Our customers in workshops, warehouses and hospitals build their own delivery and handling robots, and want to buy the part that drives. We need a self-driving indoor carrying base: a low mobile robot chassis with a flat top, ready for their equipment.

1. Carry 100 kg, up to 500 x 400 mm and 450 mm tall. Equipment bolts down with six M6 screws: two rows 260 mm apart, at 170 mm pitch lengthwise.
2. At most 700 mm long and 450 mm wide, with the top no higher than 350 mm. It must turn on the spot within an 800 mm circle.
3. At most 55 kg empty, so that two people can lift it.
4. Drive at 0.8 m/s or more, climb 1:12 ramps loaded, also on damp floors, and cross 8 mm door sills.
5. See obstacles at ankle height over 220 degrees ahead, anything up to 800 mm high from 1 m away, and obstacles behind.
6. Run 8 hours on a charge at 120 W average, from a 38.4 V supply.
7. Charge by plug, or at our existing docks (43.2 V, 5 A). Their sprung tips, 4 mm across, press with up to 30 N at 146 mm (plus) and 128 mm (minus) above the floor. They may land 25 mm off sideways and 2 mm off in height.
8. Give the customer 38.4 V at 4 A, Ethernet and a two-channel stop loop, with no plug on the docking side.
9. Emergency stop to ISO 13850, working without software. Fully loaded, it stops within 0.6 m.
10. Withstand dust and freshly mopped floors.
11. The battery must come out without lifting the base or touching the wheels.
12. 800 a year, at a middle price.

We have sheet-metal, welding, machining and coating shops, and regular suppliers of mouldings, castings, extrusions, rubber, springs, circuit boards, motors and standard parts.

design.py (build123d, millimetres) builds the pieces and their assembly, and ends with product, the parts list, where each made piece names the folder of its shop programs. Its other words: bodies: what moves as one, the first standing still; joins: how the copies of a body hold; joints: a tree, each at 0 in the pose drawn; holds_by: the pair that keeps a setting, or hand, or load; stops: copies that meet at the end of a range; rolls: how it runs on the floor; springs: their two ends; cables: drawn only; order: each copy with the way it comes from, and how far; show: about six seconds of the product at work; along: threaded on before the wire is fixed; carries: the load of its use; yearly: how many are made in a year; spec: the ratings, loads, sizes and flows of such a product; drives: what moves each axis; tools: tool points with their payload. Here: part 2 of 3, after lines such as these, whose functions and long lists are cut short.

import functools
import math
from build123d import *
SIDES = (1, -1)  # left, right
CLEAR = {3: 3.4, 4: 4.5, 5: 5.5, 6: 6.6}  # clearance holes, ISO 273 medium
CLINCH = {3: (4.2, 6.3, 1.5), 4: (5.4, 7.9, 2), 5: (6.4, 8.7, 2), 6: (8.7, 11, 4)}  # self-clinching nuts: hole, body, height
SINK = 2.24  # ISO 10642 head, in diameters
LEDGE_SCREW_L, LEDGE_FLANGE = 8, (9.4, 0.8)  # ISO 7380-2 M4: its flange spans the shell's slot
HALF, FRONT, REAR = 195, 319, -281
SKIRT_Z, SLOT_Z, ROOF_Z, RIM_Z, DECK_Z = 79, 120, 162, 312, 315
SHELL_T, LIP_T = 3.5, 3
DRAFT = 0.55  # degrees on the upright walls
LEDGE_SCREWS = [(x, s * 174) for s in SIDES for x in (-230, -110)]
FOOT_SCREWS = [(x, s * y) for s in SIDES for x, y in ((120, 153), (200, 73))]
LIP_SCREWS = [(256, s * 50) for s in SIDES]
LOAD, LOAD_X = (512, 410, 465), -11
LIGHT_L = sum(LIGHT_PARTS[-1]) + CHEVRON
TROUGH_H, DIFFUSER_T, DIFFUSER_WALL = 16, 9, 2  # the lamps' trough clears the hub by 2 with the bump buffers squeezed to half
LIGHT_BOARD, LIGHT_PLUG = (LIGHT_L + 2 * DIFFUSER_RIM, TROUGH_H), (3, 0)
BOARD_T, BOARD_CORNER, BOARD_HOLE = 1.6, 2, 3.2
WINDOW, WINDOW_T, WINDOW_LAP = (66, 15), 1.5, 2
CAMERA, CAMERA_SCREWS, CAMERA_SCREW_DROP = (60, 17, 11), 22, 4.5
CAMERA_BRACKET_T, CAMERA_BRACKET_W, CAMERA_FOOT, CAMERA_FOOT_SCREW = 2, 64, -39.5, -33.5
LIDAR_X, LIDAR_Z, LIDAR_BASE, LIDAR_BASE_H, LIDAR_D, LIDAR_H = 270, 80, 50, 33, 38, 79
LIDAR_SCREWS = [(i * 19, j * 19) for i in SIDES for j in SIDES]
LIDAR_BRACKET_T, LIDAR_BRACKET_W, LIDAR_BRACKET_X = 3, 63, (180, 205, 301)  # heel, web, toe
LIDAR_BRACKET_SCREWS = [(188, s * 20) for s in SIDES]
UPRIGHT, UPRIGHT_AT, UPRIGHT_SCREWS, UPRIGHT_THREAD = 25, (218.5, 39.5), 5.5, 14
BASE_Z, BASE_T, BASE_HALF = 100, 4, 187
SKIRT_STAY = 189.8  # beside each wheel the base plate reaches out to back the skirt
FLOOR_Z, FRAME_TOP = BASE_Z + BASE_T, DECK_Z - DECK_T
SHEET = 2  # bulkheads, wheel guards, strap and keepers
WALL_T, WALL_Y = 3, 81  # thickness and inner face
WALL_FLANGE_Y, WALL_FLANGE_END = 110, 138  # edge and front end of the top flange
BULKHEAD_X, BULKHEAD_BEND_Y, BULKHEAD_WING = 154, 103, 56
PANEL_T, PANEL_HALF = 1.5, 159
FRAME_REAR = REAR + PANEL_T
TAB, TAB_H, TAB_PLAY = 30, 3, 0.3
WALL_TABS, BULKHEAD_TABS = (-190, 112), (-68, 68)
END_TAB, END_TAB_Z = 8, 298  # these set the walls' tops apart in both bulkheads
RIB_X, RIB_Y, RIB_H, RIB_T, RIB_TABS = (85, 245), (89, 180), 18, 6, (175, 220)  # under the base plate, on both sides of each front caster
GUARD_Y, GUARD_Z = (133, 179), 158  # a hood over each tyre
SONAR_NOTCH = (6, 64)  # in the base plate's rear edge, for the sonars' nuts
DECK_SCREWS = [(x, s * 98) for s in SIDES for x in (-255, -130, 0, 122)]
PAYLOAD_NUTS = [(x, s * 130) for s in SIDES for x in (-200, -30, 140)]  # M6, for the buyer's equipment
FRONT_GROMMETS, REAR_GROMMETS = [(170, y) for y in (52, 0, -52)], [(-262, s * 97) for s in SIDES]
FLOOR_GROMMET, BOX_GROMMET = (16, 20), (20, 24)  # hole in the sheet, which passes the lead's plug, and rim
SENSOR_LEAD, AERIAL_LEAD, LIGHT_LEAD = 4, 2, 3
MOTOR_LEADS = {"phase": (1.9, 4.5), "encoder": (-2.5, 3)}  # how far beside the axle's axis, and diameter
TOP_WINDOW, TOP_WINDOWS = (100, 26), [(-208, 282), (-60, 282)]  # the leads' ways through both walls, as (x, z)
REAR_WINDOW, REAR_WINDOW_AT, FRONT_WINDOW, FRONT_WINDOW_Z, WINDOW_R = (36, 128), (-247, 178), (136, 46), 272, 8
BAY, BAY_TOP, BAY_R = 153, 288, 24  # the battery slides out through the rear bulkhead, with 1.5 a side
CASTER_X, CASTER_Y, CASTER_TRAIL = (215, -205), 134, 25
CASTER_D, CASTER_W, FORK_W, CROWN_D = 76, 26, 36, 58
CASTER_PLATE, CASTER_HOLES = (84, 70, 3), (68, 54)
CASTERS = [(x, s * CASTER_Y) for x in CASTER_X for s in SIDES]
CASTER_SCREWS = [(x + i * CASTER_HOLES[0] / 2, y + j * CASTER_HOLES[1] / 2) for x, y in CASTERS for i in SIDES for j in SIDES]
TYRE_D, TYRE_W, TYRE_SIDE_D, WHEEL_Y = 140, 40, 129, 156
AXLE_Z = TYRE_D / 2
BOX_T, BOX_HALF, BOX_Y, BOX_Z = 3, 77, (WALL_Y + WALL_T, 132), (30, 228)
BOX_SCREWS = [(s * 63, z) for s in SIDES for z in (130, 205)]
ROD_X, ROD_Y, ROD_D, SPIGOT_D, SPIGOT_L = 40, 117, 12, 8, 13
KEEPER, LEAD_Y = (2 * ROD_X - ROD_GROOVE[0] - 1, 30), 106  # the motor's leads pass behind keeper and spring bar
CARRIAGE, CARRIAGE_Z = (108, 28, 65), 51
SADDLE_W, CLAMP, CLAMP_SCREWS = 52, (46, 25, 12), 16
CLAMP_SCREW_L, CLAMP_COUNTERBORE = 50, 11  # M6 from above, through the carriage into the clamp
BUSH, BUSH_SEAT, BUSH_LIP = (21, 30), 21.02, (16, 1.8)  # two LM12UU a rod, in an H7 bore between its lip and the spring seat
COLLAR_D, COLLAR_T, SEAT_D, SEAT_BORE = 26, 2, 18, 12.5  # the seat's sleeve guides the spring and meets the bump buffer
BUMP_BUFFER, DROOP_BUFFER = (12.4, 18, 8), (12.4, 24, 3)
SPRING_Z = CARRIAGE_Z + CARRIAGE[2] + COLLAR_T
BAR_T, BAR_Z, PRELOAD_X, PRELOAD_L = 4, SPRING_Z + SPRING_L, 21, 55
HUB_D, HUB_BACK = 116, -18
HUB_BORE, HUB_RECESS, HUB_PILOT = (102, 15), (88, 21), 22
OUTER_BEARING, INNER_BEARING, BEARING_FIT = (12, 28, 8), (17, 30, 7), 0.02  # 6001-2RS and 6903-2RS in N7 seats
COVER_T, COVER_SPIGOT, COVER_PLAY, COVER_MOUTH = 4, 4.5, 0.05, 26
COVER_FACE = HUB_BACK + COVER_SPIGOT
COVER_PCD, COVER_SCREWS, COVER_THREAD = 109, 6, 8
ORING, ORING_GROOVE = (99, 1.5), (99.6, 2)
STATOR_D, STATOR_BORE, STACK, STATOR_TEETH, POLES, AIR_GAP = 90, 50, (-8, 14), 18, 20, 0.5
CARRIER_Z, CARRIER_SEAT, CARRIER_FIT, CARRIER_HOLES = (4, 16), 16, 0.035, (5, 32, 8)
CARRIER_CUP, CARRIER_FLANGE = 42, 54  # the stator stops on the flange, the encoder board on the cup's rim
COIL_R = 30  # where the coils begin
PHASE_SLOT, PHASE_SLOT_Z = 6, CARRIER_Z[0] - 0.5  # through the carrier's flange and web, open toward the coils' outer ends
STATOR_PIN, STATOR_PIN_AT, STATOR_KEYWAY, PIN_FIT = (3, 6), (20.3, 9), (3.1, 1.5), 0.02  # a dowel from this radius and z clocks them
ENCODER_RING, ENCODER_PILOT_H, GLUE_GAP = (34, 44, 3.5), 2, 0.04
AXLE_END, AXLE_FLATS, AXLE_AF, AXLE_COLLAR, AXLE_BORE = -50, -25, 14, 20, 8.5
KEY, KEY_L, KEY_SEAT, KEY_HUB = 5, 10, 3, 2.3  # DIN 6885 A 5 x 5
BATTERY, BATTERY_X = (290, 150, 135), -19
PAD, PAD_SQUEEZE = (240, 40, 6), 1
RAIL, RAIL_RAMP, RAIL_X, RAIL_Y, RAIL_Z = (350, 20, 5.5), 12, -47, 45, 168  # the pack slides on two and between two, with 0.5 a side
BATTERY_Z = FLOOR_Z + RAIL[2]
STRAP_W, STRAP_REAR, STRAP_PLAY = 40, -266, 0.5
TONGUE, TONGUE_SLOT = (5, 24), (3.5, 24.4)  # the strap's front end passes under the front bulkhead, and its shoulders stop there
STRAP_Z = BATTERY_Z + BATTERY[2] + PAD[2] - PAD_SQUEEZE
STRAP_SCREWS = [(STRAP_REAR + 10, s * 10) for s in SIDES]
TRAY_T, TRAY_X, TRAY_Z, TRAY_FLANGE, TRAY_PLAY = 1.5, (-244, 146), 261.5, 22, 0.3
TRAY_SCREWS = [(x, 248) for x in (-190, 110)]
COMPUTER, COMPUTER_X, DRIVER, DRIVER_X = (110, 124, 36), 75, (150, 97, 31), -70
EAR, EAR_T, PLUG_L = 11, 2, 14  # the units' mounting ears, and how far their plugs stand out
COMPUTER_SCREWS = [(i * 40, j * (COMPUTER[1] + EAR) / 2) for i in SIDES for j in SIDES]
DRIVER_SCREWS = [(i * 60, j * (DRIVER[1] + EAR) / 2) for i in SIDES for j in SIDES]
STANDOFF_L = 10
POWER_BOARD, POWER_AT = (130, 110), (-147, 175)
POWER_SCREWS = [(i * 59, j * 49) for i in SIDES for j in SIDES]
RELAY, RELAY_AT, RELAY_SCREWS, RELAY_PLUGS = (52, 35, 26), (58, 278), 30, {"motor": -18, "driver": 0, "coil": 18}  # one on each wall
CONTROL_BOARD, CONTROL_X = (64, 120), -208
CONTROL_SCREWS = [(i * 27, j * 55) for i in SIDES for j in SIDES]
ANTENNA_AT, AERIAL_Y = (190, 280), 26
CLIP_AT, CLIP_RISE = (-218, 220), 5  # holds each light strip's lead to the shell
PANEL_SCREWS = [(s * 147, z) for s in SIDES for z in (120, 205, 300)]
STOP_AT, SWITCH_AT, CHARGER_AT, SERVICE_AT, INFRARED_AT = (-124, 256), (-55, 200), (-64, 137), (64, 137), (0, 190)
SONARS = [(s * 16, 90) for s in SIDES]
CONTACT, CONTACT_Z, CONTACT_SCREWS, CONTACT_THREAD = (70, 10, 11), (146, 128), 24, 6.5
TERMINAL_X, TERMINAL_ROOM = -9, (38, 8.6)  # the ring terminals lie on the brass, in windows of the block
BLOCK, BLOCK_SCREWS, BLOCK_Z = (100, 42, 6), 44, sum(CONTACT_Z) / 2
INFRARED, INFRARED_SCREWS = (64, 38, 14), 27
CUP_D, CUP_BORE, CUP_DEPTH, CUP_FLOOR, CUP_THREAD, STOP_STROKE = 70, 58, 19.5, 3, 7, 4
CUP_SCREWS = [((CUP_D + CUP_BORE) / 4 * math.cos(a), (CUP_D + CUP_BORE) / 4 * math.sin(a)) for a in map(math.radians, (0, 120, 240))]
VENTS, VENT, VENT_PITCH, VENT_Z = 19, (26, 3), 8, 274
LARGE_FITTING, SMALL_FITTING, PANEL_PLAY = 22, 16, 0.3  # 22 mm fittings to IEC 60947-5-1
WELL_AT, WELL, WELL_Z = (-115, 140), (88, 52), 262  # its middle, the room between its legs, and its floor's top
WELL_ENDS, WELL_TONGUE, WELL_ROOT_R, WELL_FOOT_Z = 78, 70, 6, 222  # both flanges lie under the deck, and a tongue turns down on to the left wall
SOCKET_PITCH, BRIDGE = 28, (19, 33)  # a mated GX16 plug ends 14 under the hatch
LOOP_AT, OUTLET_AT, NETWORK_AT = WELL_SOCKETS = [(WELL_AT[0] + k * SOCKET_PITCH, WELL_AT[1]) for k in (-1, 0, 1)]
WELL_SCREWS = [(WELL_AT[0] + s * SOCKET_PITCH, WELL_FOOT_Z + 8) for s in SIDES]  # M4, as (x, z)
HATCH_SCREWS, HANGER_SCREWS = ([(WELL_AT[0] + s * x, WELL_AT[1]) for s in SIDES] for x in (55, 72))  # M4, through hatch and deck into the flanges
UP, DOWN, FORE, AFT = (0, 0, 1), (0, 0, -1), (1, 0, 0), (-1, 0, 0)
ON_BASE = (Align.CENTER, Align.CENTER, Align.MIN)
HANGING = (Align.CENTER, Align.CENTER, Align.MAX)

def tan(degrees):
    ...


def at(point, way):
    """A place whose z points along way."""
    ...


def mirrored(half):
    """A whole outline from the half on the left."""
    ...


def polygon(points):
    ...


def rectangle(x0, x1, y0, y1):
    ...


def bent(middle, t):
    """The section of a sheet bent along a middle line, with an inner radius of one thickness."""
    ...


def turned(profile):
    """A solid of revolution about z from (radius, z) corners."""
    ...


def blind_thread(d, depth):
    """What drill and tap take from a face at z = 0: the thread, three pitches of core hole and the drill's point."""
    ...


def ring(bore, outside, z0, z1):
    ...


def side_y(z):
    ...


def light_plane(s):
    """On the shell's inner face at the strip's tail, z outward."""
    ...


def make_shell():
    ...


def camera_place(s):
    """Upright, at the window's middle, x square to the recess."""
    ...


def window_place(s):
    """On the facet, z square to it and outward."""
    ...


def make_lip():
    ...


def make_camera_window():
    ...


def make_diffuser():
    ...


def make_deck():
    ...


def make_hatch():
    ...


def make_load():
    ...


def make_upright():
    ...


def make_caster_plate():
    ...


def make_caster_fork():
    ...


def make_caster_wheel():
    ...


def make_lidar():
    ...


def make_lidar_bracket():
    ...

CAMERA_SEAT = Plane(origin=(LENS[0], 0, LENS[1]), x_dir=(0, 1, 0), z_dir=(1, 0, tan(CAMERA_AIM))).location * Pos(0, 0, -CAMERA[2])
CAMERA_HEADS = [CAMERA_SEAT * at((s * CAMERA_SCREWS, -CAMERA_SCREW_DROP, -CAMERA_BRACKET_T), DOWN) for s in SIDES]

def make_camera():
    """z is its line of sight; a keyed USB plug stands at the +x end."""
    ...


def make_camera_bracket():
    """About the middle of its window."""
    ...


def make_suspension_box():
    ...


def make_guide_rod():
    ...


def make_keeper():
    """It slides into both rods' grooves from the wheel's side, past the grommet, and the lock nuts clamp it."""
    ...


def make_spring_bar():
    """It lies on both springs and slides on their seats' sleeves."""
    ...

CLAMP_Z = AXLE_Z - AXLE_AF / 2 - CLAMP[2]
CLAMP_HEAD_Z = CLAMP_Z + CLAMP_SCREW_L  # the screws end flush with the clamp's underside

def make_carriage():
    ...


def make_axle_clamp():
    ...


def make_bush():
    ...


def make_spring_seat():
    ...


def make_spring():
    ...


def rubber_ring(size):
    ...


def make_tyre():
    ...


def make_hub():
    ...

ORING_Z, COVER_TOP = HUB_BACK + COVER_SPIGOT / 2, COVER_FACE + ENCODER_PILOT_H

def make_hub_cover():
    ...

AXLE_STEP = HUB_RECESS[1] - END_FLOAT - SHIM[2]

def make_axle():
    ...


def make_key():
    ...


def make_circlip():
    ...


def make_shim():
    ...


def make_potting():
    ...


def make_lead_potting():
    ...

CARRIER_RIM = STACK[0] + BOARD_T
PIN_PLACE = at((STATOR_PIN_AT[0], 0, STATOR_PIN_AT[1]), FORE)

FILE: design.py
def carrier_profile():
    (low, high), r, bore, cup = CARRIER_Z, (STATOR_BORE - GLUE_GAP) / 2, CARRIER_SEAT / 2, CARRIER_CUP / 2
    return [(r - 0.5, CARRIER_RIM), (r, CARRIER_RIM + 0.5), (r, STACK[1]), (CARRIER_FLANGE / 2, STACK[1]), (CARRIER_FLANGE / 2, high), (bore, high),
            (bore, low + 0.5), (bore + 0.5, low), (cup, low), (cup, CARRIER_RIM)]


def make_stator_carrier():
    count, circle, d = CARRIER_HOLES
    with BuildPart() as carrier:
        add(turned(carrier_profile()))
        with Locations((0, 0, CARRIER_Z[0])):
            Box(CARRIER_SEAT / 2 + KEY_HUB, KEY, CARRIER_Z[1], align=(Align.MIN, Align.CENTER, Align.MIN), mode=Mode.SUBTRACT)
        with PolarLocations(circle / 2, count, start_angle=180):  # the spokes stand between these
            Hole(d / 2)
        with Locations((-circle / 2, 0, PHASE_SLOT_Z)):  # the phase cores' slot runs out from one of them
            Box(CARRIER_FLANGE / 2, PHASE_SLOT, CARRIER_Z[1], align=(Align.MAX, Align.CENTER, Align.MIN), mode=Mode.SUBTRACT)
        with Locations(PIN_PLACE):
            r, drill = (STATOR_PIN[0] - PIN_FIT) / 2, STATOR_PIN[0] / 2 - 0.1
            add(turned([(0, STATOR_PIN[1]), (r, STATOR_PIN[1]), (r, 0), (drill, 0), (drill, -1), (0, -1 - drill * tan(31))]), mode=Mode.SUBTRACT)
    return carrier.part


def make_stator_pin():
    r, length = STATOR_PIN[0] / 2, STATOR_PIN[1]
    with BuildPart() as pin:
        Cylinder(r, length, align=ON_BASE)
        chamfer(pin.edges().filter_by(GeomType.CIRCLE), 0.3)
    return pin.part


def make_stator():
    low, high = STACK
    with BuildPart() as stator:
        with BuildSketch(Plane.XY.offset(low)):
            Circle(STATOR_D / 2)
            Circle(STATOR_BORE / 2, mode=Mode.SUBTRACT)
            with PolarLocations(STATOR_D / 2 - 7, STATOR_TEETH, start_angle=180 / STATOR_TEETH):
                Rectangle(16, 1.6, mode=Mode.SUBTRACT)
            with Locations((STATOR_BORE / 2, 0)):
                Rectangle(2 * STATOR_KEYWAY[1], STATOR_KEYWAY[0], mode=Mode.SUBTRACT)
        extrude(amount=high - low)
        with Locations((0, 0, low)):  # three Hall sensors in its slots read the rotor's magnets, 120 electrical degrees apart
            with PolarLocations(STATOR_D / 2 - 1.5, 3, start_angle=-30, angular_range=180):
                Box(2, 4, 4)
        with BuildSketch(Plane.YZ.offset(COIL_R), mode=Mode.PRIVATE) as turn:
            with Locations((0, (low + high) / 2)):
                RectangleRounded(9, high - low + 8, 3)
        coil = extrude(turn.sketch, amount=12, mode=Mode.PRIVATE)
        with PolarLocations(0, STATOR_TEETH):
            add(coil)
    return stator.part


def make_magnet_ring():
    """20 magnets in a steel ring."""
    with BuildPart() as rotor:
        with BuildSketch(Plane.XY.offset(STACK[0])):
            Circle(HUB_BORE[0] / 2 - 0.02)
            Circle(STATOR_D / 2 + AIR_GAP, mode=Mode.SUBTRACT)
            with PolarLocations(STATOR_D / 2 + AIR_GAP, POLES):
                Rectangle(5, 1.5, mode=Mode.SUBTRACT)
        extrude(amount=HUB_BORE[1] - STACK[0])
    return rotor.part


ENCODER_SOCKET = (14, -2.5)  # radius and z


def make_encoder_board():
    """The stator's bore centres it and the keyway clocks it; the Hall sensors' wires end on it."""
    with BuildPart() as board:
        with BuildSketch(Plane.XY.offset(STACK[0])):
            Circle(STATOR_BORE / 2 - 0.05)
            with Locations((STATOR_BORE / 2, 0)):
                Rectangle(2 * STATOR_KEYWAY[1] - 0.4, STATOR_KEYWAY[0] - 0.2)
            Circle(13, mode=Mode.SUBTRACT)
        extrude(amount=BOARD_T)
        with Locations((0, sum(ENCODER_RING[:2]) / 4, STACK[0])):  # the reading chip, 1 off the ring
            Box(4, 4, 1, align=HANGING)
        with Locations((ENCODER_SOCKET[0], 0, CARRIER_RIM)):
            Box(5.5, 12, 8, align=(Align.MIN, Align.CENTER, Align.MIN))
    return board.part


def make_encoder_ring():
    """An incremental track, so it may sit at any angle."""
    with BuildPart() as track:
        add(ring(*ENCODER_RING[:2], COVER_FACE, COVER_FACE + ENCODER_RING[2]))
    return track.part


def bearing_ring(size, inner):
    bore, outside, width = size
    race = bore + 0.32 * (outside - bore)
    with BuildPart() as part:
        add(ring(bore, race, 0, width) if inner else ring(race + 0.1, outside, 0, width))
    return part.part


def make_o_ring():
    with BuildPart() as seal:
        Torus((ORING_GROOVE[0] + ORING[1]) / 2, ORING[1] / 2)
    return seal.part


# ---------------------------------------------------------------- frame

BULKHEAD_MIDDLE = mirrored([(BULKHEAD_X + SHEET / 2 - BULKHEAD_WING, BULKHEAD_BEND_Y + BULKHEAD_WING), (BULKHEAD_X + SHEET / 2, BULKHEAD_BEND_Y)])
CAMERA_FEET = [tuple((camera_place(s) * Pos(CAMERA_FOOT_SCREW, j * CAMERA_SCREWS)).position)[:2] for s in SIDES for j in SIDES]
BASE_THREADS = [*LEDGE_SCREWS, *FOOT_SCREWS, *LIDAR_BRACKET_SCREWS, *CAMERA_FEET]  # M4
UPRIGHT_FEET = [(UPRIGHT_AT[0] + j * UPRIGHT_SCREWS, s * UPRIGHT_AT[1] + j * UPRIGHT_SCREWS) for s in SIDES for j in SIDES]


ARCH = BOX_HALF + 2
WALL_SLOT = WALL_T + TAB_PLAY


def make_base_plate():
    neck, notch = WALL_Y + WALL_T, LIDAR_X - LIDAR_BASE / 2 - 5
    stay = [(ARCH, neck), (ARCH, SKIRT_STAY), (ARCH + 16, SKIRT_STAY), (ARCH + 36, BASE_HALF)]
    edge = [(FRAME_REAR, 158), (-272, 158), (-272, 170), (-255, BASE_HALF), *[(-x, y) for x, y in reversed(stay)], *stay, (245, BASE_HALF),
            (264, 165), (276, 34), (notch, 34)]
    with BuildPart() as plate:
        with BuildSketch(Plane.XY.offset(BASE_Z)) as blank:
            add(polygon(mirrored(edge)))
            fillet([v for v in blank.vertices() if abs(abs(v.Y) - neck) > 1], 3)
            with Locations(*[(x, s * (neck - WALL_T / 2)) for x in WALL_TABS for s in SIDES]):  # slots for the tabs of what is welded on
                Rectangle(TAB + TAB_PLAY, WALL_SLOT, mode=Mode.SUBTRACT)
            with Locations(*[(BULKHEAD_X + WALL_T / 2, y) for y in BULKHEAD_TABS]):  # the walls' ends set the bulkhead along x
                Rectangle(WALL_SLOT, TAB + TAB_PLAY, mode=Mode.SUBTRACT)
            with Locations(*[(x, s * y) for x in RIB_TABS for y in RIB_Y for s in SIDES]):
                Rectangle(TAB + TAB_PLAY, RIB_T + TAB_PLAY, mode=Mode.SUBTRACT)
            with Locations(*[(0, s * sum(GUARD_Y) / 2) for s in SIDES]):
                Rectangle(2 * (ARCH + SHEET) + TAB_PLAY, TAB + TAB_PLAY, mode=Mode.SUBTRACT)
            with Locations((FRAME_REAR, 0)):
                RectangleRounded(2 * SONAR_NOTCH[0], SONAR_NOTCH[1], 3, mode=Mode.SUBTRACT)
            for places, d in ((FRONT_GROMMETS + REAR_GROMMETS, FLOOR_GROMMET[0]), (CASTER_SCREWS, CLINCH[6][0]), (STRAP_SCREWS, CLINCH[5][0]),
                              (UPRIGHT_FEET, CLEAR[5]), (LIP_SCREWS, 4)):
                with Locations(*places):
                    Circle(d / 2, mode=Mode.SUBTRACT)
        extrude(amount=BASE_T)
        with Locations(*BASE_THREADS):
            Hole(2)
    return plate.part


def make_caster_rib():
    (rear, front), low = RIB_X, BASE_Z - RIB_H
    with BuildPart() as rib:
        with BuildSketch(Plane.XZ):
            add(polygon([(rear, BASE_Z), (rear, BASE_Z - 6), (rear + 20, low), (front - 40, low), (front, BASE_Z - 6), (front, BASE_Z)]))
            with Locations(*[(x, BASE_Z) for x in RIB_TABS]):
                Rectangle(TAB, 2 * TAB_H)
        extrude(amount=RIB_T / 2, both=True)
    return rib.part


def make_wheel_guard():
    """It keeps what the tyre throws up off the boards."""
    x, top = ARCH + SHEET / 2, GUARD_Z + SHEET / 2
    with BuildPart() as guard:
        with BuildSketch(Plane.XZ):
            add(bent([(-x, FLOOR_Z), (-x, top), (x, top), (x, FLOOR_Z)], SHEET))
        extrude(amount=(GUARD_Y[1] - GUARD_Y[0]) / 2, both=True)
        with Locations(*[(s * x, 0, FLOOR_Z) for s in SIDES]):
            Box(SHEET, TAB, 2 * TAB_H)
    return guard.part


POWER_STANDOFFS = [(POWER_AT[0] + x, POWER_AT[1] + z) for x, z in POWER_SCREWS]
UNIT_PLUG_Z = 20  # above the tray
RELAY_THREADS = [(RELAY_AT[0] + s * RELAY_SCREWS, RELAY_AT[1]) for s in SIDES]  # M4
WALL_THREADS = {1: RELAY_THREADS + WELL_SCREWS, -1: RELAY_THREADS}


def make_side_wall(s=1):
    """The left wall, which carries the socket well; with s = -1 the right one, which carries the power board."""
    start, y, top = FRAME_REAR + SHEET, WALL_Y + WALL_T / 2, FRAME_TOP - WALL_T / 2
    with BuildPart() as wall:
        with BuildSketch(Plane.YZ.offset(start)):
            add(bent([(s * y, FLOOR_Z), (s * y, top), (s * WALL_FLANGE_Y, top)], WALL_T))
        extrude(amount=WALL_FLANGE_END - start)
        web = Plane.XZ.offset(-s * y - WALL_T / 2)
        with BuildSketch(web):
            add(polygon(rectangle(WALL_FLANGE_END, BULKHEAD_X, FLOOR_Z, FRAME_TOP - 3 * WALL_T)))
            with Locations(*[(x, FLOOR_Z) for x in WALL_TABS]):
                Rectangle(TAB, 2 * TAB_H)
            with Locations((start, END_TAB_Z), (BULKHEAD_X, END_TAB_Z)):
                Rectangle(2 * SHEET - TAB_PLAY, END_TAB)
        extrude(amount=WALL_T)
        with BuildSketch(web):
            with Locations(*TOP_WINDOWS):
                RectangleRounded(*TOP_WINDOW, WINDOW_R)
            if s < 0:
                with Locations(REAR_WINDOW_AT):
                    RectangleRounded(*REAR_WINDOW, WINDOW_R)
                with Locations(*POWER_STANDOFFS):
                    Circle(CLINCH[3][0] / 2)
            for places, d in ((BOX_SCREWS, CLINCH[6][0]), (TRAY_SCREWS, CLEAR[4]), (WALL_THREADS[s], 4)):
                with Locations(*places):
                    Circle(d / 2)
        extrude(amount=WALL_T, mode=Mode.SUBTRACT)
        with Locations(*[(u, v, FRAME_TOP) for u, v in DECK_SCREWS if v * s > 0]):
            Hole(CLINCH[5][0] / 2, WALL_T)
    return wall.part


def make_left_wall():
    return make_side_wall(1)


def make_right_wall():
    return make_side_wall(-1)


def make_front_bulkhead():
    with BuildPart() as bulkhead:
        with BuildSketch(Plane.XY.offset(FLOOR_Z)):
            add(bent(BULKHEAD_MIDDLE, SHEET))
        extrude(amount=FRAME_TOP - FLOOR_Z)
        with BuildSketch(Plane.YZ.offset(BULKHEAD_X)):
            with Locations(*[(y, FLOOR_Z) for y in BULKHEAD_TABS]):
                Rectangle(TAB, 2 * TAB_H)
        extrude(amount=SHEET)
        with BuildSketch(Plane.YZ.offset(BULKHEAD_X)):
            with Locations((0, FRONT_WINDOW_Z)):
                RectangleRounded(*FRONT_WINDOW, WINDOW_R)
            with Locations(*[(s * (WALL_Y + WALL_T / 2), FRAME_TOP) for s in SIDES]):  # the walls' tabs drop into these
                Rectangle(WALL_SLOT, 2 * (FRAME_TOP - END_TAB_Z) + END_TAB + TAB_PLAY)
            with Locations((0, FLOOR_Z)):
                Rectangle(TONGUE_SLOT[1], 2 * TONGUE_SLOT[0])
        extrude(amount=SHEET, mode=Mode.SUBTRACT)
    return bulkhead.part


def make_rear_bulkhead():
    with BuildPart() as bulkhead:
        with BuildSketch(Plane.YZ.offset(FRAME_REAR)):
            add(polygon(rectangle(2 - PANEL_HALF, PANEL_HALF - 2, FLOOR_Z, FRAME_TOP)))
            with Locations((0, FLOOR_Z)):
                RectangleRounded(BAY, 2 * (BAY_TOP - FLOOR_Z), BAY_R, mode=Mode.SUBTRACT)
            with Locations(STOP_AT):  # the stop cup's notch is open to the edge
                Circle(CUP_D / 2 + 0.5, mode=Mode.SUBTRACT)
                Rectangle(CUP_D, CUP_BORE, align=(Align.MAX, Align.CENTER), mode=Mode.SUBTRACT)
            with Locations(*[(s * (WALL_Y + WALL_T / 2), END_TAB_Z) for s in SIDES]):
                Rectangle(WALL_SLOT, END_TAB + TAB_PLAY, mode=Mode.SUBTRACT)
            with Locations(*PANEL_SCREWS):
                Circle(CLINCH[4][0] / 2, mode=Mode.SUBTRACT)
        extrude(amount=SHEET)
    return bulkhead.part


# ---------------------------------------------------------------- battery and electronics

BATTERY_SOCKET, BATTERY_DATA = ((BATTERY_X - BATTERY[0] / 2 - PLUG_L, y, z) for y, z in ((-48, 226), (-34, 205)))
DRIVER_PLUGS = {"phase": 45, "encoder": 8, "power": -25}  # along its sides; CAN is at the rear
CAMERA_PLUGS, COMPUTER_REAR_PLUGS, LOW_PLUG_Z, NETWORK_PLUG_Z = (52, 0, -52), 55, 9, 26


def make_battery():
    with BuildPart() as battery:
        Box(*BATTERY, align=ON_BASE)
        fillet(battery.edges().filter_by(Axis.Z), 6)
        for (x, y, z), width in ((BATTERY_SOCKET, 16), (BATTERY_DATA, 10)):  # keyed XT60 and CAN plugs
            with Locations((-BATTERY[0] / 2, y, z - BATTERY_Z)):
                Box(2 * PLUG_L, width, 9)
        with BuildSketch(Plane.XZ.offset(-50)):  # its handle
            with Locations((-BATTERY[0] / 2, BATTERY[2] / 2)):
                RectangleRounded(80, 112, 16)
                RectangleRounded(64, 96, 8, mode=Mode.SUBTRACT)
        extrude(amount=18)
    return battery.part


def make_battery_rail():
    (length, width, t), half = RAIL, RAIL[0] / 2
    with BuildPart() as rail:
        with BuildSketch(Plane.XZ):
            add(polygon([(-half, 0), (half, 0), (half, t), (RAIL_RAMP - half, t), (-half, 0.5)]))
        extrude(amount=width / 2, both=True)
    return rail.part


def make_battery_pad():
    with BuildPart() as pad:
        with BuildSketch():
            RectangleRounded(*PAD[:2], 3)
        extrude(amount=PAD[2])
    return pad.part


def make_battery_strap():
    leg, foot, top = BATTERY[0] / 2 + STRAP_PLAY + SHEET / 2, FLOOR_Z + SHEET / 2, STRAP_Z + SHEET / 2
    stop, (reach, width) = BULKHEAD_X - BATTERY_X, TONGUE
    with BuildPart() as strap:
        with BuildSketch(Plane.XZ):
            add(bent([(STRAP_REAR - BATTERY_X, foot), (-leg, foot), (-leg, top), (leg, top), (leg, foot), (stop, foot)], SHEET))
        extrude(amount=STRAP_W / 2, both=True)
        with BuildSketch(Plane.XY.offset(FLOOR_Z)):
            add(polygon(mirrored([(stop, width / 2), (stop + SHEET, width / 2), (stop + reach, width / 2 - 3)])))
        extrude(amount=SHEET)
        with Locations(*[(x - BATTERY_X, y) for x, y in STRAP_SCREWS]):
            Hole(CLEAR[5] / 2)
    return strap.part


UNIT_SCREWS = [*[(COMPUTER_X + x, y) for x, y in COMPUTER_SCREWS], *[(DRIVER_X + x, y) for x, y in DRIVER_SCREWS]]
CONTROL_STANDOFFS = [(CONTROL_X + x, y) for x, y in CONTROL_SCREWS]


def make_tray():
    y, z = WALL_Y - TRAY_PLAY - TRAY_T / 2, TRAY_Z - TRAY_T / 2
    with BuildPart() as tray:
        with BuildSketch(Plane.YZ.offset(TRAY_X[0])):
            add(bent([(-y, TRAY_Z - TRAY_FLANGE), (-y, z), (y, z), (y, TRAY_Z - TRAY_FLANGE)], TRAY_T))
        extrude(amount=TRAY_X[1] - TRAY_X[0])
        with Locations(*UNIT_SCREWS, *CONTROL_STANDOFFS):
            Hole(CLINCH[3][0] / 2)
        with Locations(*[at((x, 0, v), (0, 1, 0)) for x, v in TRAY_SCREWS]):
            Hole(CLINCH[4][0] / 2)
    return tray.part


def make_socket_well():
    (x, y), leg, floor, top, foot = WELL_AT, (WELL[0] + SHEET) / 2, WELL_Z - SHEET / 2, FRAME_TOP - SHEET / 2, BOX_Y[0] + SHEET / 2
    with BuildPart() as well:
        with BuildSketch(Plane.XZ.offset(-y)):
            add(bent([(x - WELL_ENDS, top), (x - leg, top), (x - leg, floor), (x + leg, floor), (x + leg, top), (x + WELL_ENDS, top)], SHEET))
        extrude(amount=WELL[1] / 2, both=True)
        with BuildSketch(Plane.YZ.offset(x)):
            add(bent([(y, floor), (foot, floor), (foot, WELL_FOOT_Z)], SHEET))
        extrude(amount=WELL_TONGUE / 2, both=True)
        roots = well.edges().filter_by(Axis.Z).filter_by_position(Axis.Y, y - WELL[1] / 2 - 1, y)
        fillet(roots.filter_by_position(Axis.X, x - WELL_TONGUE / 2 - 1, x + WELL_TONGUE / 2 + 1), WELL_ROOT_R)
        for places, z, d in ((WELL_SOCKETS, WELL_Z, SMALL_FITTING + PANEL_PLAY), (HATCH_SCREWS + HANGER_SCREWS, FRAME_TOP, CLINCH[4][0])):
            with Locations(*[(*place, z) for place in places]):
                Hole(d / 2)
        with Locations(*[at((u, foot, z), (0, 1, 0)) for u, z in WELL_SCREWS]):
            Hole(CLEAR[4] / 2)
    return well.part


def cased_unit(size, screws, plugs):
    """A finned case on two mounting ears, with its plugs at (x, y, z, way)."""
    length, width, height = size
    with BuildPart() as unit:
        Box(*size, align=ON_BASE)
        Box(length, width + 2 * EAR, EAR_T, align=ON_BASE)
        with Locations((0, 0, height)):
            with GridLocations(1, 8, 1, int(width / 8) - 1):
                Box(length, 4, 10, mode=Mode.SUBTRACT)
        with Locations(*screws):
            Hole(CLEAR[3] / 2)
        with Locations(*[Pos(x, y, z) * Rot(0, 0, way) for x, y, z, way in plugs]):
            Box(2 * PLUG_L, 13, 9)
    return unit.part


def make_computer():
    x = COMPUTER[0] / 2
    return cased_unit(COMPUTER, COMPUTER_SCREWS, [*[(x, v, UNIT_PLUG_Z, 0) for v in (*CAMERA_PLUGS, AERIAL_Y)],
                                                  *[(-x, s * COMPUTER_REAR_PLUGS, LOW_PLUG_Z, 0) for s in SIDES],
                                                  (-x, COMPUTER_REAR_PLUGS, NETWORK_PLUG_Z, 0)])


def make_driver():
    x, y = DRIVER[0] / 2, DRIVER[1] / 2
    return cased_unit(DRIVER, DRIVER_SCREWS, [*[(DRIVER_PLUGS[k], s * y, UNIT_PLUG_Z, 90) for k in ("phase", "encoder") for s in SIDES],
                                              (DRIVER_PLUGS["power"], -y, UNIT_PLUG_Z, 90), (-x, 0, UNIT_PLUG_Z, 0)])

def make_phase_relay():
    """On two mounting ears, with keyed housings on its blade terminals."""
    with BuildPart() as relay:
        Box(*RELAY, align=ON_BASE)
        with BuildSketch():
            SlotCenterToCenter(2 * RELAY_SCREWS, 10)
            with GridLocations(2 * RELAY_SCREWS, 1, 2, 1):
                Circle(CLEAR[4] / 2, mode=Mode.SUBTRACT)
        extrude(amount=EAR_T + 1)
        with Locations(*[(x, 0, RELAY[2]) for x in RELAY_PLUGS.values()]):
            Box(9, 24, PLUG_L, align=ON_BASE)
    return relay.part


def bare_board(size, holes):
    with BuildPart() as board:
        with BuildSketch():
            RectangleRounded(*size, BOARD_CORNER)
            with Locations(*holes):
                Circle(BOARD_HOLE / 2, mode=Mode.SUBTRACT)
        extrude(amount=BOARD_T)
    return board.part


def make_power_board():
    return bare_board(POWER_BOARD, POWER_SCREWS)


def make_control_board():
    return bare_board(CONTROL_BOARD, CONTROL_SCREWS)


def make_light_board():
    with BuildPart() as board:
        with BuildSketch():
            RectangleRounded(*LIGHT_BOARD, BOARD_CORNER)
        extrude(amount=BOARD_T)
    return board.part


def make_antenna():
    with BuildPart() as antenna:
        Box(46, 14, 1, align=ON_BASE)
        Box(6, 5, 4, align=ON_BASE)
    return antenna.part


def grommet(size, sheet, *leads):
    """It grips each lead, given as (x, diameter); the slit that lets it open round them is left out"""
    hole, rim = (v / 2 for v in size)
    with BuildPart() as part:
        add(turned([(0, 2), (rim, 2), (rim, 0), (hole, 0), (hole, -sheet), (hole + 0.8, -sheet), (hole - 0.5, -sheet - 2), (0, -sheet - 2)]))
        for x, d in leads:
            with Locations((x, 0)):
                Hole(d / 2)
    return part.part


def edge_trim(window, sheet):
    with BuildPart() as trim:
        for lap, z, height in ((2, 0, 1), (0, -sheet, sheet), (0.8, -sheet - 1, 1)):
            with BuildSketch(Plane.XY.offset(z)):
                RectangleRounded(*(v + 2 * lap for v in window), WINDOW_R + lap)
                RectangleRounded(*(v - 3 for v in window), WINDOW_R - 1.5, mode=Mode.SUBTRACT)
            extrude(amount=height)
    return trim.part


def make_cable_clip():
    """On a self-adhesive foot; the lead runs along y."""
    with BuildPart() as clip:
        Box(16, 16, 1.5, align=ON_BASE)
        Box(LIGHT_LEAD + 3, 6, CLIP_RISE + 2.5, align=ON_BASE)
        with Locations(at((0, 0, CLIP_RISE), (0, 1, 0))):
            Hole(LIGHT_LEAD / 2)
        with Locations((0, 0, CLIP_RISE)):
            Box(LIGHT_LEAD - 1, 6, 3, align=ON_BASE, mode=Mode.SUBTRACT)
    return clip.part


# ---------------------------------------------------------------- rear panel

FITTINGS = [(SWITCH_AT, LARGE_FITTING), *[(place, SMALL_FITTING) for place in (CHARGER_AT, SERVICE_AT, *SONARS)]]
FITTING_L = 24
CONTACT_THREADS = [(x, 0) for x in (-CONTACT_SCREWS, TERMINAL_X, CONTACT_SCREWS)]


def make_rear_panel():
    with BuildPart() as panel:
        with BuildSketch(Plane.YZ.offset(REAR)) as blank:
            add(polygon(rectangle(-PANEL_HALF, PANEL_HALF, SKIRT_Z, RIM_Z)))
            fillet(blank.vertices(), 1)
            holes = [(STOP_AT, CUP_BORE), *[(place, d + PANEL_PLAY) for place, d in FITTINGS], *[(place, CLEAR[4]) for place in PANEL_SCREWS],
                     *[((s * BLOCK_SCREWS, BLOCK_Z), CLEAR[4]) for s in SIDES], *[((s * INFRARED_SCREWS, INFRARED_AT[1]), CLEAR[3]) for s in SIDES],
                     *[((STOP_AT[0] + y, STOP_AT[1] + z), CLEAR[3]) for y, z in CUP_SCREWS]]
            for place, d in holes:
                with Locations(place):
                    Circle(d / 2, mode=Mode.SUBTRACT)
            with Locations((0, BLOCK_Z)):
                RectangleRounded(CONTACT[0] + 6, CONTACT_Z[0] - CONTACT_Z[1] + CONTACT[1] + 6, 8, mode=Mode.SUBTRACT)
            with Locations(INFRARED_AT):
                RectangleRounded(44, 30, 3, mode=Mode.SUBTRACT)
            with Locations((0, VENT_Z)):
                with GridLocations(VENT_PITCH, 1, VENTS, 1):
                    SlotOverall(*VENT, rotation=90, mode=Mode.SUBTRACT)
        extrude(amount=PANEL_T)
    return panel.part


def make_contact_block():
    with BuildPart() as block:
        with BuildSketch():
            RectangleRounded(*BLOCK[:2], 4)
            with Locations(*[(s * BLOCK_SCREWS, 0) for s in SIDES], *[(s * CONTACT_SCREWS, z - BLOCK_Z) for s in SIDES for z in CONTACT_Z]):
                Circle(CLEAR[4] / 2, mode=Mode.SUBTRACT)
            with Locations(*[(0, z - BLOCK_Z) for z in CONTACT_Z]):
                RectangleRounded(*TERMINAL_ROOM, 2, mode=Mode.SUBTRACT)
        extrude(amount=BLOCK[2])
    return block.part


def make_dock_contact():
    with BuildPart() as contact:
        with BuildSketch():
            SlotOverall(*CONTACT[:2])
        extrude(amount=-CONTACT[2])
        chamfer(contact.edges().group_by(Axis.Z)[0], 1)
        with Locations(*CONTACT_THREADS):
            add(blind_thread(4, CONTACT_THREAD), mode=Mode.SUBTRACT)
    return contact.part


def cup_profile():
    r, bore, hole, floor = CUP_D / 2, CUP_BORE / 2, (LARGE_FITTING + PANEL_PLAY) / 2, CUP_DEPTH + CUP_FLOOR
    return [(r, 0), (r, floor), (hole, floor), (hole, CUP_DEPTH), (bore, CUP_DEPTH), (bore, 0)]


def make_stop_cup():
    with BuildPart() as cup:
        add(turned(cup_profile()))
        with Locations(*[at((x, y, 0), DOWN) for x, y in CUP_SCREWS]):
            add(blind_thread(3, CUP_THREAD), mode=Mode.SUBTRACT)
    return cup.part


def panel_fitting(d, bore, rise):
    """A threaded fitting whose bezel lies on z = 0, z inward: a socket is sunk by rise, a knob stands out by it."""
    with BuildPart() as fitting:
        add(turned([(0, -2), (d / 2 + 1, -2), (d / 2 + 2, -1), (d / 2 + 2, 0), (d / 2, 0), (d / 2, 12), (d / 2 - 2, 12), (d / 2 - 2, FITTING_L),
                    (0, FITTING_L)]))
        add(turned(rectangle(0, bore / 2, -2, -2 - rise)), mode=Mode.ADD if rise > 0 else Mode.SUBTRACT)
    return fitting.part


def make_loop_socket():
    """With its bridging plug screwed on."""
    r, length = BRIDGE[0] / 2, BRIDGE[1]
    with BuildPart() as socket:
        add(panel_fitting(SMALL_FITTING, 12, 1))
        add(turned([(0, -2), (r, -2), (r, -10), (r - 2, -10), (r - 2, -length), (r - 4, -2 - length), (0, -2 - length)]))
    return socket.part


def make_stop_housing():
    with BuildPart() as housing:
        add(panel_fitting(LARGE_FITTING, 10.1, -14))
    return housing.part


def make_stop_mushroom():
    under = -2 - STOP_STROKE
    with BuildPart() as mushroom:
        add(turned([(0, 8), (5, 8), (5, under), (9, under), (9, under - 10), (15, under - 12), (15, under - 18), (12, under - 21), (0, under - 22)]))
    return mushroom.part


def make_infrared_receiver():
    with BuildPart() as receiver:
        Box(*INFRARED, align=ON_BASE)
        with GridLocations(2 * INFRARED_SCREWS, 1, 2, 1):
            Cylinder(1.5, 7, align=ON_BASE, mode=Mode.SUBTRACT)
    return receiver.part


# ---------------------------------------------------------------- standard parts

def hex_socket(d, z, depth):
    with BuildPart() as socket:
        with BuildSketch(Plane.XY.offset(z)):
            RegularPolygon(0.32 * d, 6, major_radius=False)
        extrude(amount=-depth)
    return socket.part


@functools.cache
def screw(head, d, length):
    """Its head bears on z = 0: "cap" ISO 4762, "button" ISO 7380, "sunk" ISO 10642 or "pan" for plastics."""
    r, tip = d / 2, 0.1 * d
    cap, button = {3: 2.75, 4: 3.5, 5: 4.25, 6: 5}.get(d), {3: 2.85, 4: 3.8, 5: 4.75, 6: 5.25}.get(d, 0.95 * d)
    if head == "cap":
        top, outline = d, [(cap, 0), (cap, 0.9 * d), (cap - tip, d)]
    elif head == "sunk":
        top, outline = 0, [(SINK * r, 0)]
    elif head == "pan":
        top, outline, tip = 0.83 * d, [(button, 0), (button, 0.45 * d), (0.65 * d, 0.83 * d)], 0.4 * d
    else:
        top, outline = 0.55 * d, [(button, 0), (button, 0.08 * d), (0.85 * button, 0.28 * d), (0.45 * d, 0.55 * d)]
    neck = r - SINK * r if head == "sunk" else 0
    with BuildPart() as part:
        add(turned([(0, -length), (r - tip, -length), (r, tip - length), (r, neck), *outline, (0, top)]))
        add(hex_socket(d, top, 0.4 * d), mode=Mode.SUBTRACT)
    return part.part


@functools.cache
def clinch_nut(d):
    hole, body, height = CLINCH[d]
    with BuildPart() as nut:
        add(turned([(d / 2, -0.9), (hole / 2, -0.9), (hole / 2, 0), (body / 2, 0), (body / 2, height), (d / 2, height)]))
    return nut.part


@functools.cache
def hex_nut(d, across, height):
    with BuildPart() as nut:
        with BuildSketch():
            RegularPolygon(across / 2, 6, major_radius=False)
            Circle(d / 2, mode=Mode.SUBTRACT)
        extrude(amount=height)
    return nut.part


def make_preload_screw():
    """ISO 4017, from the head's underside at z = 0."""
    with BuildPart() as bolt:
        add(turned([(0, 0), (3, 0), (3, 0.6 - PRELOAD_L), (2.4, -PRELOAD_L), (0, -PRELOAD_L)]))
        with BuildSketch():
            RegularPolygon(5, 6, major_radius=False)
        extrude(amount=4)
    return bolt.part


def make_ledge_screw():
    """A button head with a flange, from its underside at z = 0."""
    with BuildPart() as bolt:
        add(screw("button", 4, LEDGE_SCREW_L))
        add(ring(CLEAR[4], LEDGE_FLANGE[0], 0, LEDGE_FLANGE[1]))
    return bolt.part


def make_standoff():
    with BuildPart() as standoff:
        add(ring(3, CLINCH[3][0], 0, STANDOFF_L))
    return standoff.part


def make_ring_terminal():
    with BuildPart() as terminal:
        add(ring(4.3, 8, 0, 1))
        with Locations((3, 0, 0)):
            Box(11, 4, 1, align=(Align.MIN, Align.CENTER, Align.MIN))
        with Locations((8, 0, 0)):
            Box(6, 4, 4, align=(Align.MIN, Align.CENTER, Align.MIN))
    return terminal.part


# ---------------------------------------------------------------- places

TURN = {1: Rot(0, 0, 0), -1: Rot(0, 0, 180)}  # the right suspension is the left one turned round
NAME = {1: "left", -1: "right"}
WHEELS = [TURN[s] * Pos(0, WHEEL_Y, AXLE_Z) * Rot(-90, 0, 90) for s in SIDES]
COVER_HEADS = [Rot(0, 0, 360 * k / COVER_SCREWS) * at((COVER_PCD / 2, 0, HUB_BACK - COVER_T - (SINK - 2) * 1.5), DOWN) for k in range(COVER_SCREWS)]
RODS = [TURN[s] * Pos(i * ROD_X, ROD_Y) for s in SIDES for i in SIDES]
FORKS = [Pos(x, y) * TURN[1 if x > 0 else -1] for x, y in CASTERS]
PRELOADS = [TURN[s] * Pos(i * PRELOAD_X, ROD_Y) for s in SIDES for i in SIDES]
CAMERAS = [camera_place(s) * CAMERA_SEAT * TURN[-s] for s in SIDES]  # plugs toward the middle
LIGHT_BOARDS = [light_plane(s).location * Pos(LIGHT_L / 2, 0, -DIFFUSER_T - BOARD_T) for s in SIDES]
POWER_PLACE = Plane(origin=(POWER_AT[0], -WALL_Y - STANDOFF_L, POWER_AT[1]), x_dir=FORE, z_dir=(0, -1, 0)).location
CONTROL_PLACE = Pos(CONTROL_X, 0, TRAY_Z - TRAY_T + STANDOFF_L)
STOP_FLOOR = PANEL_T + CUP_DEPTH


def on_shell(s, place):
    """At (x, z) on the inner face of the shell's side; z points into the robot."""
    x, z = place
    return Plane(origin=(x, s * (side_y(z) - SHELL_T), z), x_dir=FORE, z_dir=(0, -s, tan(DRAFT))).location


def on_wall(s, place):
    """At (x, z) on a wall's outer face; z points outward."""
    return Plane(origin=(place[0], s * (WALL_Y + WALL_T), place[1]), x_dir=FORE, z_dir=(0, s, 0)).location


def on_panel(place, depth=0.0):
    """At (y, z) on the rear panel, depth from its outer face; z points into the robot."""
    return Plane(origin=(REAR + depth, *place), x_dir=(0, 1, 0), z_dir=FORE).location


def in_well(place, depth=0.0):
    """At (x, y) on the socket well's floor, depth under its top; z points down."""
    return Plane(origin=(*place, WELL_Z - depth), x_dir=(0, 1, 0), z_dir=DOWN).location


FLIP = Rot(180, 0, 0)
ANTENNA_PLACE = on_shell(1, ANTENNA_AT)
TERMINALS = [on_panel((TERMINAL_X, z), PANEL_T) for z in CONTACT_Z]


if __name__ == "__main__":
    carriage, bush, rod, seat, spring = make_carriage(), make_bush(), make_guide_rod(), make_spring_seat(), make_spring()
    caster_plate, caster_fork, caster_wheel = make_caster_plate(), make_caster_fork(), make_caster_wheel()
    rail, standoff = make_battery_rail(), make_standoff()
    box, stator, hub, axle, cover = make_suspension_box(), make_stator(), make_hub(), make_axle(), make_hub_cover()
    assembly = Compound(children=[
        Pos() * make_base_plate(),  # Base plate-1
        Pos() * make_left_wall(),  # Left wall-1
        Pos() * make_right_wall(),  # Right wall-1
        Pos() * make_front_bulkhead(),  # Front bulkhead-1
        Pos() * make_rear_bulkhead(),  # Rear bulkhead-1
        *[Pos(0, s * y) * make_caster_rib() for s in SIDES for y in RIB_Y],  # Caster rib
        *[Pos(0, s * sum(GUARD_Y) / 2) * make_wheel_guard() for s in SIDES],  # Wheel guard
        *[Pos(x, y, FLOOR_Z) * clinch_nut(6) for x, y in CASTER_SCREWS],  # Caster nut
        *[at((x, y, FRAME_TOP - WALL_T), DOWN) * clinch_nut(5) for x, y in DECK_SCREWS],  # Deck nut
        *[TURN[s] * at((x, WALL_Y, z), (0, -1, 0)) * clinch_nut(6) for s in SIDES for x, z in BOX_SCREWS],  # Box nut
        *[on_panel(place, PANEL_T + SHEET) * clinch_nut(4) for place in PANEL_SCREWS],  # Panel nut
        *[at((x, -WALL_Y, z), (0, -1, 0)) * standoff for x, z in POWER_STANDOFFS],  # Standoff
        *[Pos(x, y, FLOOR_Z) * grommet(FLOOR_GROMMET, BASE_T, (0, SENSOR_LEAD)) for x, y in FRONT_GROMMETS + REAR_GROMMETS],  # Floor grommet
        *[on_wall(s, place) * edge_trim(TOP_WINDOW, WALL_T) for s in SIDES for place in TOP_WINDOWS],  # Top trim
        on_wall(-1, REAR_WINDOW_AT) * edge_trim(REAR_WINDOW, WALL_T),  # Rear trim-1
        on_panel((0, FRONT_WINDOW_Z), BULKHEAD_X + SHEET - REAR) * edge_trim(FRONT_WINDOW, SHEET),  # Front trim-1
        *[Pos(UPRIGHT_AT[0], s * UPRIGHT_AT[1], FLOOR_Z) * make_upright() for s in SIDES],  # Upright
        *[at((x, y, BASE_Z), DOWN) * screw("cap", 5, 16) for x, y in UPRIGHT_FEET],  # Upright screw

        *[place * caster_plate for place in FORKS],  # Caster plate
        *[place * caster_fork for place in FORKS],  # Caster fork
        *[place * Pos(CASTER_TRAIL, 0, CASTER_D / 2) * Rot(90, 0, 0) * caster_wheel for place in FORKS],  # Caster wheel
        *[at((x, y, BASE_Z - CASTER_PLATE[2]), DOWN) * screw("button", 6, 12) for x, y in CASTER_SCREWS],  # Caster screw

        *[TURN[s] * box for s in SIDES],  # Suspension box
        *[TURN[s] * at((x, BOX_Y[0] + BOX_T, z), (0, 1, 0)) * screw("cap", 6, 10) for s in SIDES for x, z in BOX_SCREWS],  # Box screw
        *[Pos(0, s * LEAD_Y, BOX_Z[1]) * grommet(BOX_GROMMET, BOX_T, *MOTOR_LEADS.values()) for s in SIDES],  # Box grommet
        *[place * Pos(0, 0, BOX_Z[0] + BOX_T) * rod for place in RODS],  # Guide rod
        *[TURN[s] * Pos(0, ROD_Y, BOX_Z[1]) * make_keeper() for s in SIDES],  # Keeper
        *[place * at((0, 0, BOX_Z[1] - BOX_T), DOWN) * clinch_nut(6) for place in PRELOADS],  # Preload nut
        *[place * Pos(0, 0, BAR_Z + BAR_T + PRELOAD_L) * make_preload_screw() for place in PRELOADS],  # Preload screw
        *[place * Pos(0, 0, BOX_Z[1] + SHEET) * hex_nut(6, 10, 5.2) for place in PRELOADS],  # Lock nut
        *[TURN[s] * Pos(0, ROD_Y, BAR_Z) * make_spring_bar() for s in SIDES],  # Spring bar
        *[place * Pos(0, 0, BOX_Z[0] + BOX_T) * rubber_ring(DROOP_BUFFER) for place in RODS],  # Droop buffer
        *[place * Pos(0, 0, BOX_Z[1] - BOX_T - BUMP_BUFFER[2]) * rubber_ring(BUMP_BUFFER) for place in RODS],  # Bump buffer
        *[place * Pos(0, 0, SPRING_Z) * spring for place in RODS],  # Spring
        *[place * Pos(0, 0, SPRING_Z - COLLAR_T) * seat for place in RODS],  # Spring seat
        *[TURN[s] * Pos(0, ROD_Y, CARRIAGE_Z) * carriage for s in SIDES],  # Carriage
        *[place * Pos(0, 0, CARRIAGE_Z + BUSH_LIP[1] + k * BUSH[1]) * bush for place in RODS for k in (0, 1)],  # Bush
        *[Pos(0, s * ROD_Y, CLAMP_Z) * make_axle_clamp() for s in SIDES],  # Axle clamp
        *[Pos(i * CLAMP_SCREWS, s * ROD_Y, CLAMP_HEAD_Z) * screw("cap", 6, CLAMP_SCREW_L) for s in SIDES for i in SIDES],  # Clamp screw

        *[place * axle for place in WHEELS],  # Axle
        *[place * make_key() for place in WHEELS],  # Key
        *[place * make_stator_carrier() for place in WHEELS],  # Stator carrier
        *[place * PIN_PLACE * make_stator_pin() for place in WHEELS],  # Stator pin
        *[place * Pos(0, 0, CARRIER_Z[1]) * make_circlip() for place in WHEELS],  # Circlip
        *[place * Pos(0, 0, AXLE_STEP) * make_shim() for place in WHEELS],  # Shim
        *[place * make_lead_potting() for place in WHEELS],  # Lead potting
        *[on_wall(s, (0, AXLE_Z)) * Pos(0, 0, WHEEL_Y + AXLE_END + 0.5 - BOX_Y[0]) * make_potting() for s in SIDES],  # Potting
        *[place * stator for place in WHEELS],  # Stator
        *[place * make_encoder_board() for place in WHEELS],  # Encoder board
        *[place * Pos(0, 0, HUB_RECESS[1]) * bearing_ring(OUTER_BEARING, True) for place in WHEELS],  # Hub bearing inner ring
        *[place * Pos(0, 0, HUB_RECESS[1]) * bearing_ring(OUTER_BEARING, False) for place in WHEELS],  # Hub bearing outer ring
        *[place * Pos(0, 0, COVER_FACE - INNER_BEARING[2]) * bearing_ring(INNER_BEARING, True) for place in WHEELS],  # Cover bearing inner ring
        *[place * Pos(0, 0, COVER_FACE - INNER_BEARING[2]) * bearing_ring(INNER_BEARING, False) for place in WHEELS],  # Cover bearing outer ring
        *[place * hub for place in WHEELS],  # Hub
        *[place * make_tyre() for place in WHEELS],  # Tyre
        *[place * make_magnet_ring() for place in WHEELS],  # Magnet ring
        *[place * cover for place in WHEELS],  # Hub cover
        *[place * make_encoder_ring() for place in WHEELS],  # Encoder ring
        *[place * Pos(0, 0, ORING_Z) * make_o_ring() for place in WHEELS],  # O ring
        *[place * head * screw("sunk", 3, 10) for place in WHEELS for head in COVER_HEADS],  # Cover screw

        *[Pos(RAIL_X, s * RAIL_Y, FLOOR_Z) * rail for s in SIDES],  # Battery rail
        *[Plane(origin=(RAIL_X, s * WALL_Y, RAIL_Z), x_dir=FORE, z_dir=(0, -s, 0)).location * rail for s in SIDES],  # Battery rail
        Pos(BATTERY_X, 0, STRAP_Z - PAD[2]) * make_battery_pad(),  # Battery pad-1
        Pos(BATTERY_X, 0, BATTERY_Z) * make_battery(),  # Battery-1
        Pos(BATTERY_X, 0, 0) * make_battery_strap(),  # Battery strap-1
        *[at((x, y, BASE_Z), DOWN) * clinch_nut(5) for x, y in STRAP_SCREWS],  # Strap nut
        *[Pos(x, y, FLOOR_Z + SHEET) * screw("button", 5, 10) for x, y in STRAP_SCREWS],  # Strap screw
        POWER_PLACE * make_power_board(),  # Power board-1
        *[POWER_PLACE * Pos(x, y, BOARD_T) * screw("button", 3, 6) for x, y in POWER_SCREWS],  # Board screw
        Pos() * make_tray(),  # Tray-1
        *[at((x, s * (WALL_Y - TRAY_PLAY - TRAY_T), z), (0, -s, 0)) * clinch_nut(4) for s in SIDES for x, z in TRAY_SCREWS],  # Tray nut
        *[on_wall(s, place) * screw("button", 4, 8) for s in SIDES for place in TRAY_SCREWS],  # Tray screw
        *[at((x, y, TRAY_Z - TRAY_T), DOWN) * clinch_nut(3) for x, y in UNIT_SCREWS],  # Unit nut
        *[Pos(x, y, TRAY_Z - TRAY_T) * standoff for x, y in CONTROL_STANDOFFS],  # Standoff
        Pos(COMPUTER_X, 0, TRAY_Z) * make_computer(),  # Computer-1
        Pos(DRIVER_X, 0, TRAY_Z) * make_driver(),  # Motor driver-1
        *[Pos(x, y, TRAY_Z + EAR_T) * screw("button", 3, 6) for x, y in UNIT_SCREWS],  # Unit screw
        *[on_wall(s, RELAY_AT) * make_phase_relay() for s in SIDES],  # Phase relay
        *[on_wall(s, place) * Pos(0, 0, EAR_T + 1) * screw("button", 4, 8) for s in SIDES for place in RELAY_THREADS],  # Relay screw
        CONTROL_PLACE * make_control_board(),  # Control board-1
        *[CONTROL_PLACE * Pos(x, y, BOARD_T) * screw("button", 3, 6) for x, y in CONTROL_SCREWS],  # Board screw

        Pos() * make_lidar_bracket(),  # Lidar bracket-1
        Pos(LIDAR_X, 0, LIDAR_Z) * make_lidar(),  # Lidar-1
        *[at((LIDAR_X + x, y, LIDAR_Z - LIDAR_BRACKET_T), DOWN) * screw("sunk", 3, 8) for x, y in LIDAR_SCREWS],  # Lidar screw
        *[at((x, y, BASE_Z - LIDAR_BRACKET_T), DOWN) * screw("button", 4, 8) for x, y in LIDAR_BRACKET_SCREWS],  # Lidar bracket screw
        *[camera_place(s) * make_camera_bracket() for s in SIDES],  # Camera bracket
        *[place * make_camera() for place in CAMERAS],  # Depth camera
        *[camera_place(s) * head * screw("button", 3, 6) for s in SIDES for head in CAMERA_HEADS],  # Camera screw
        *[Pos(x, y, FLOOR_Z + CAMERA_BRACKET_T) * screw("button", 4, 6) for x, y in CAMERA_FEET],  # Camera bracket screw

        Pos() * make_rear_panel(),  # Rear panel-1
        *[on_panel(place) * FLIP * screw("button", 4, 6) for place in PANEL_SCREWS],  # Panel screw
        on_panel((0, BLOCK_Z), PANEL_T) * make_contact_block(),  # Contact block-1
        *[on_panel((s * BLOCK_SCREWS, BLOCK_Z)) * FLIP * screw("button", 4, 12) for s in SIDES],  # Block screw
        *[on_panel((s * BLOCK_SCREWS, BLOCK_Z), PANEL_T + BLOCK[2]) * hex_nut(4, 7, 3.2) for s in SIDES],  # Block nut
        *[on_panel((0, z), PANEL_T) * make_dock_contact() for z in CONTACT_Z],  # Dock contact
        *[place * make_ring_terminal() for place in TERMINALS],  # Ring terminal
        *[on_panel((s * CONTACT_SCREWS, z), PANEL_T + BLOCK[2]) * screw("button", 4, 10) for z in CONTACT_Z for s in SIDES],  # Contact screw
        *[place * Pos(0, 0, 1) * screw("button", 4, 6) for place in TERMINALS],  # Terminal screw
        on_panel(INFRARED_AT, PANEL_T) * make_infrared_receiver(),  # Infrared receiver-1
        *[on_panel((s * INFRARED_SCREWS, INFRARED_AT[1])) * FLIP * screw("button", 3, 6) for s in SIDES],  # Receiver screw
        on_panel(STOP_AT, PANEL_T) * make_stop_cup(),  # Stop cup-1
        *[on_panel(STOP_AT) * Pos(x, y) * FLIP * screw("button", 3, 6) for x, y in CUP_SCREWS],  # Cup screw
        on_panel(STOP_AT, STOP_FLOOR) * make_stop_housing(),  # Stop button housing-1
        on_panel(STOP_AT, STOP_FLOOR) * make_stop_mushroom(),  # Stop button mushroom-1
        on_panel(SWITCH_AT) * panel_fitting(LARGE_FITTING, 17, 4),  # Main switch-1
        on_panel(SERVICE_AT) * panel_fitting(SMALL_FITTING, 12, 1),  # Service button-1
        on_panel(CHARGER_AT) * panel_fitting(SMALL_FITTING, 12, -9),  # Charging socket-1
        *[on_panel(place) * panel_fitting(SMALL_FITTING, 14, -0.5) for place in SONARS],  # Ultrasonic sensor
        *[on_panel(*seat) * hex_nut(LARGE_FITTING, 25, 4) for seat in ((SWITCH_AT, PANEL_T), (STOP_AT, STOP_FLOOR + CUP_FLOOR))],  # Large panel nut
        *[on_panel(place, PANEL_T) * hex_nut(SMALL_FITTING, 19, 3) for place, d in FITTINGS[1:]],  # Small panel nut

        Pos() * make_socket_well(),  # Socket well-1
        *[at((x, y, FRAME_TOP - SHEET), DOWN) * clinch_nut(4) for x, y in HATCH_SCREWS + HANGER_SCREWS],  # Well nut
        *[on_wall(1, place) * Pos(0, 0, SHEET) * screw("button", 4, 6) for place in WELL_SCREWS],  # Well screw
        in_well(LOOP_AT) * make_loop_socket(),  # Stop loop socket-1
        in_well(OUTLET_AT) * panel_fitting(SMALL_FITTING, 12, -9),  # Power outlet-1
        in_well(NETWORK_AT) * panel_fitting(SMALL_FITTING, 12, -9),  # Network socket-1
        *[in_well(place, SHEET) * hex_nut(SMALL_FITTING, 19, 3) for place in WELL_SOCKETS],  # Small panel nut

        Pos() * make_lip(),  # Lip-1
        *[window_place(s) * Pos(0, 0, -WINDOW_T) * make_camera_window() for s in SIDES],  # Camera window
        *[at((x, y, BASE_Z), DOWN) * screw("pan", 2.9, 13) for x, y in LIP_SCREWS],  # Lip screw
        Pos() * make_shell(),  # Shell-1
        *[light_plane(s).location * make_diffuser() for s in SIDES],  # Light diffuser
        *[place * make_light_board() for place in LIGHT_BOARDS],  # Light board
        ANTENNA_PLACE * make_antenna(),  # Antenna-1
        *[on_shell(s, CLIP_AT) * make_cable_clip() for s in SIDES],  # Cable clip
        *[Pos(x, y, SLOT_Z + SHELL_T) * screw("button", 4, 25) for x, y in FOOT_SCREWS],  # Foot screw
        *[Pos(x, y, FLOOR_Z + SHELL_T) * make_ledge_screw() for x, y in LEDGE_SCREWS],  # Ledge screw
        Pos(0, 0, FRAME_TOP) * make_deck(),  # Deck-1

        *[at((x, y, FRAME_TOP), DOWN) * clinch_nut(6) for x, y in PAYLOAD_NUTS],  # Payload nut
        *[Pos(x, y, DECK_Z) * screw("sunk", 5, 10) for x, y in [*DECK_SCREWS, *[(UPRIGHT_AT[0], s * UPRIGHT_AT[1]) for s in SIDES]]],  # Deck screw
        Pos(0, 0, FRAME_TOP) * make_hatch(),  # Hatch-1
        *[Pos(x, y, DECK_Z) * screw("sunk", 4, 10) for x, y in HATCH_SCREWS + HANGER_SCREWS],  # Hatch screw
        Pos(LOAD_X, 0, DECK_Z) * make_load(),  # Dummy load-1
    ])


# ---------------------------------------------------------------- cables

PLUG_Z, LOW_Z = TRAY_Z + UNIT_PLUG_Z, TRAY_Z + LOW_PLUG_Z
DRIVER_REAR, DRIVER_SIDE, DRIVER_POWER_X = DRIVER_X - DRIVER[0] / 2 - PLUG_L, DRIVER[1] / 2 + PLUG_L, DRIVER_X + DRIVER_PLUGS["power"]
COMPUTER_REAR = COMPUTER_X - COMPUTER[0] / 2 - PLUG_L


def spot(place, *point):
    return tuple((place * Pos(*point)).position)
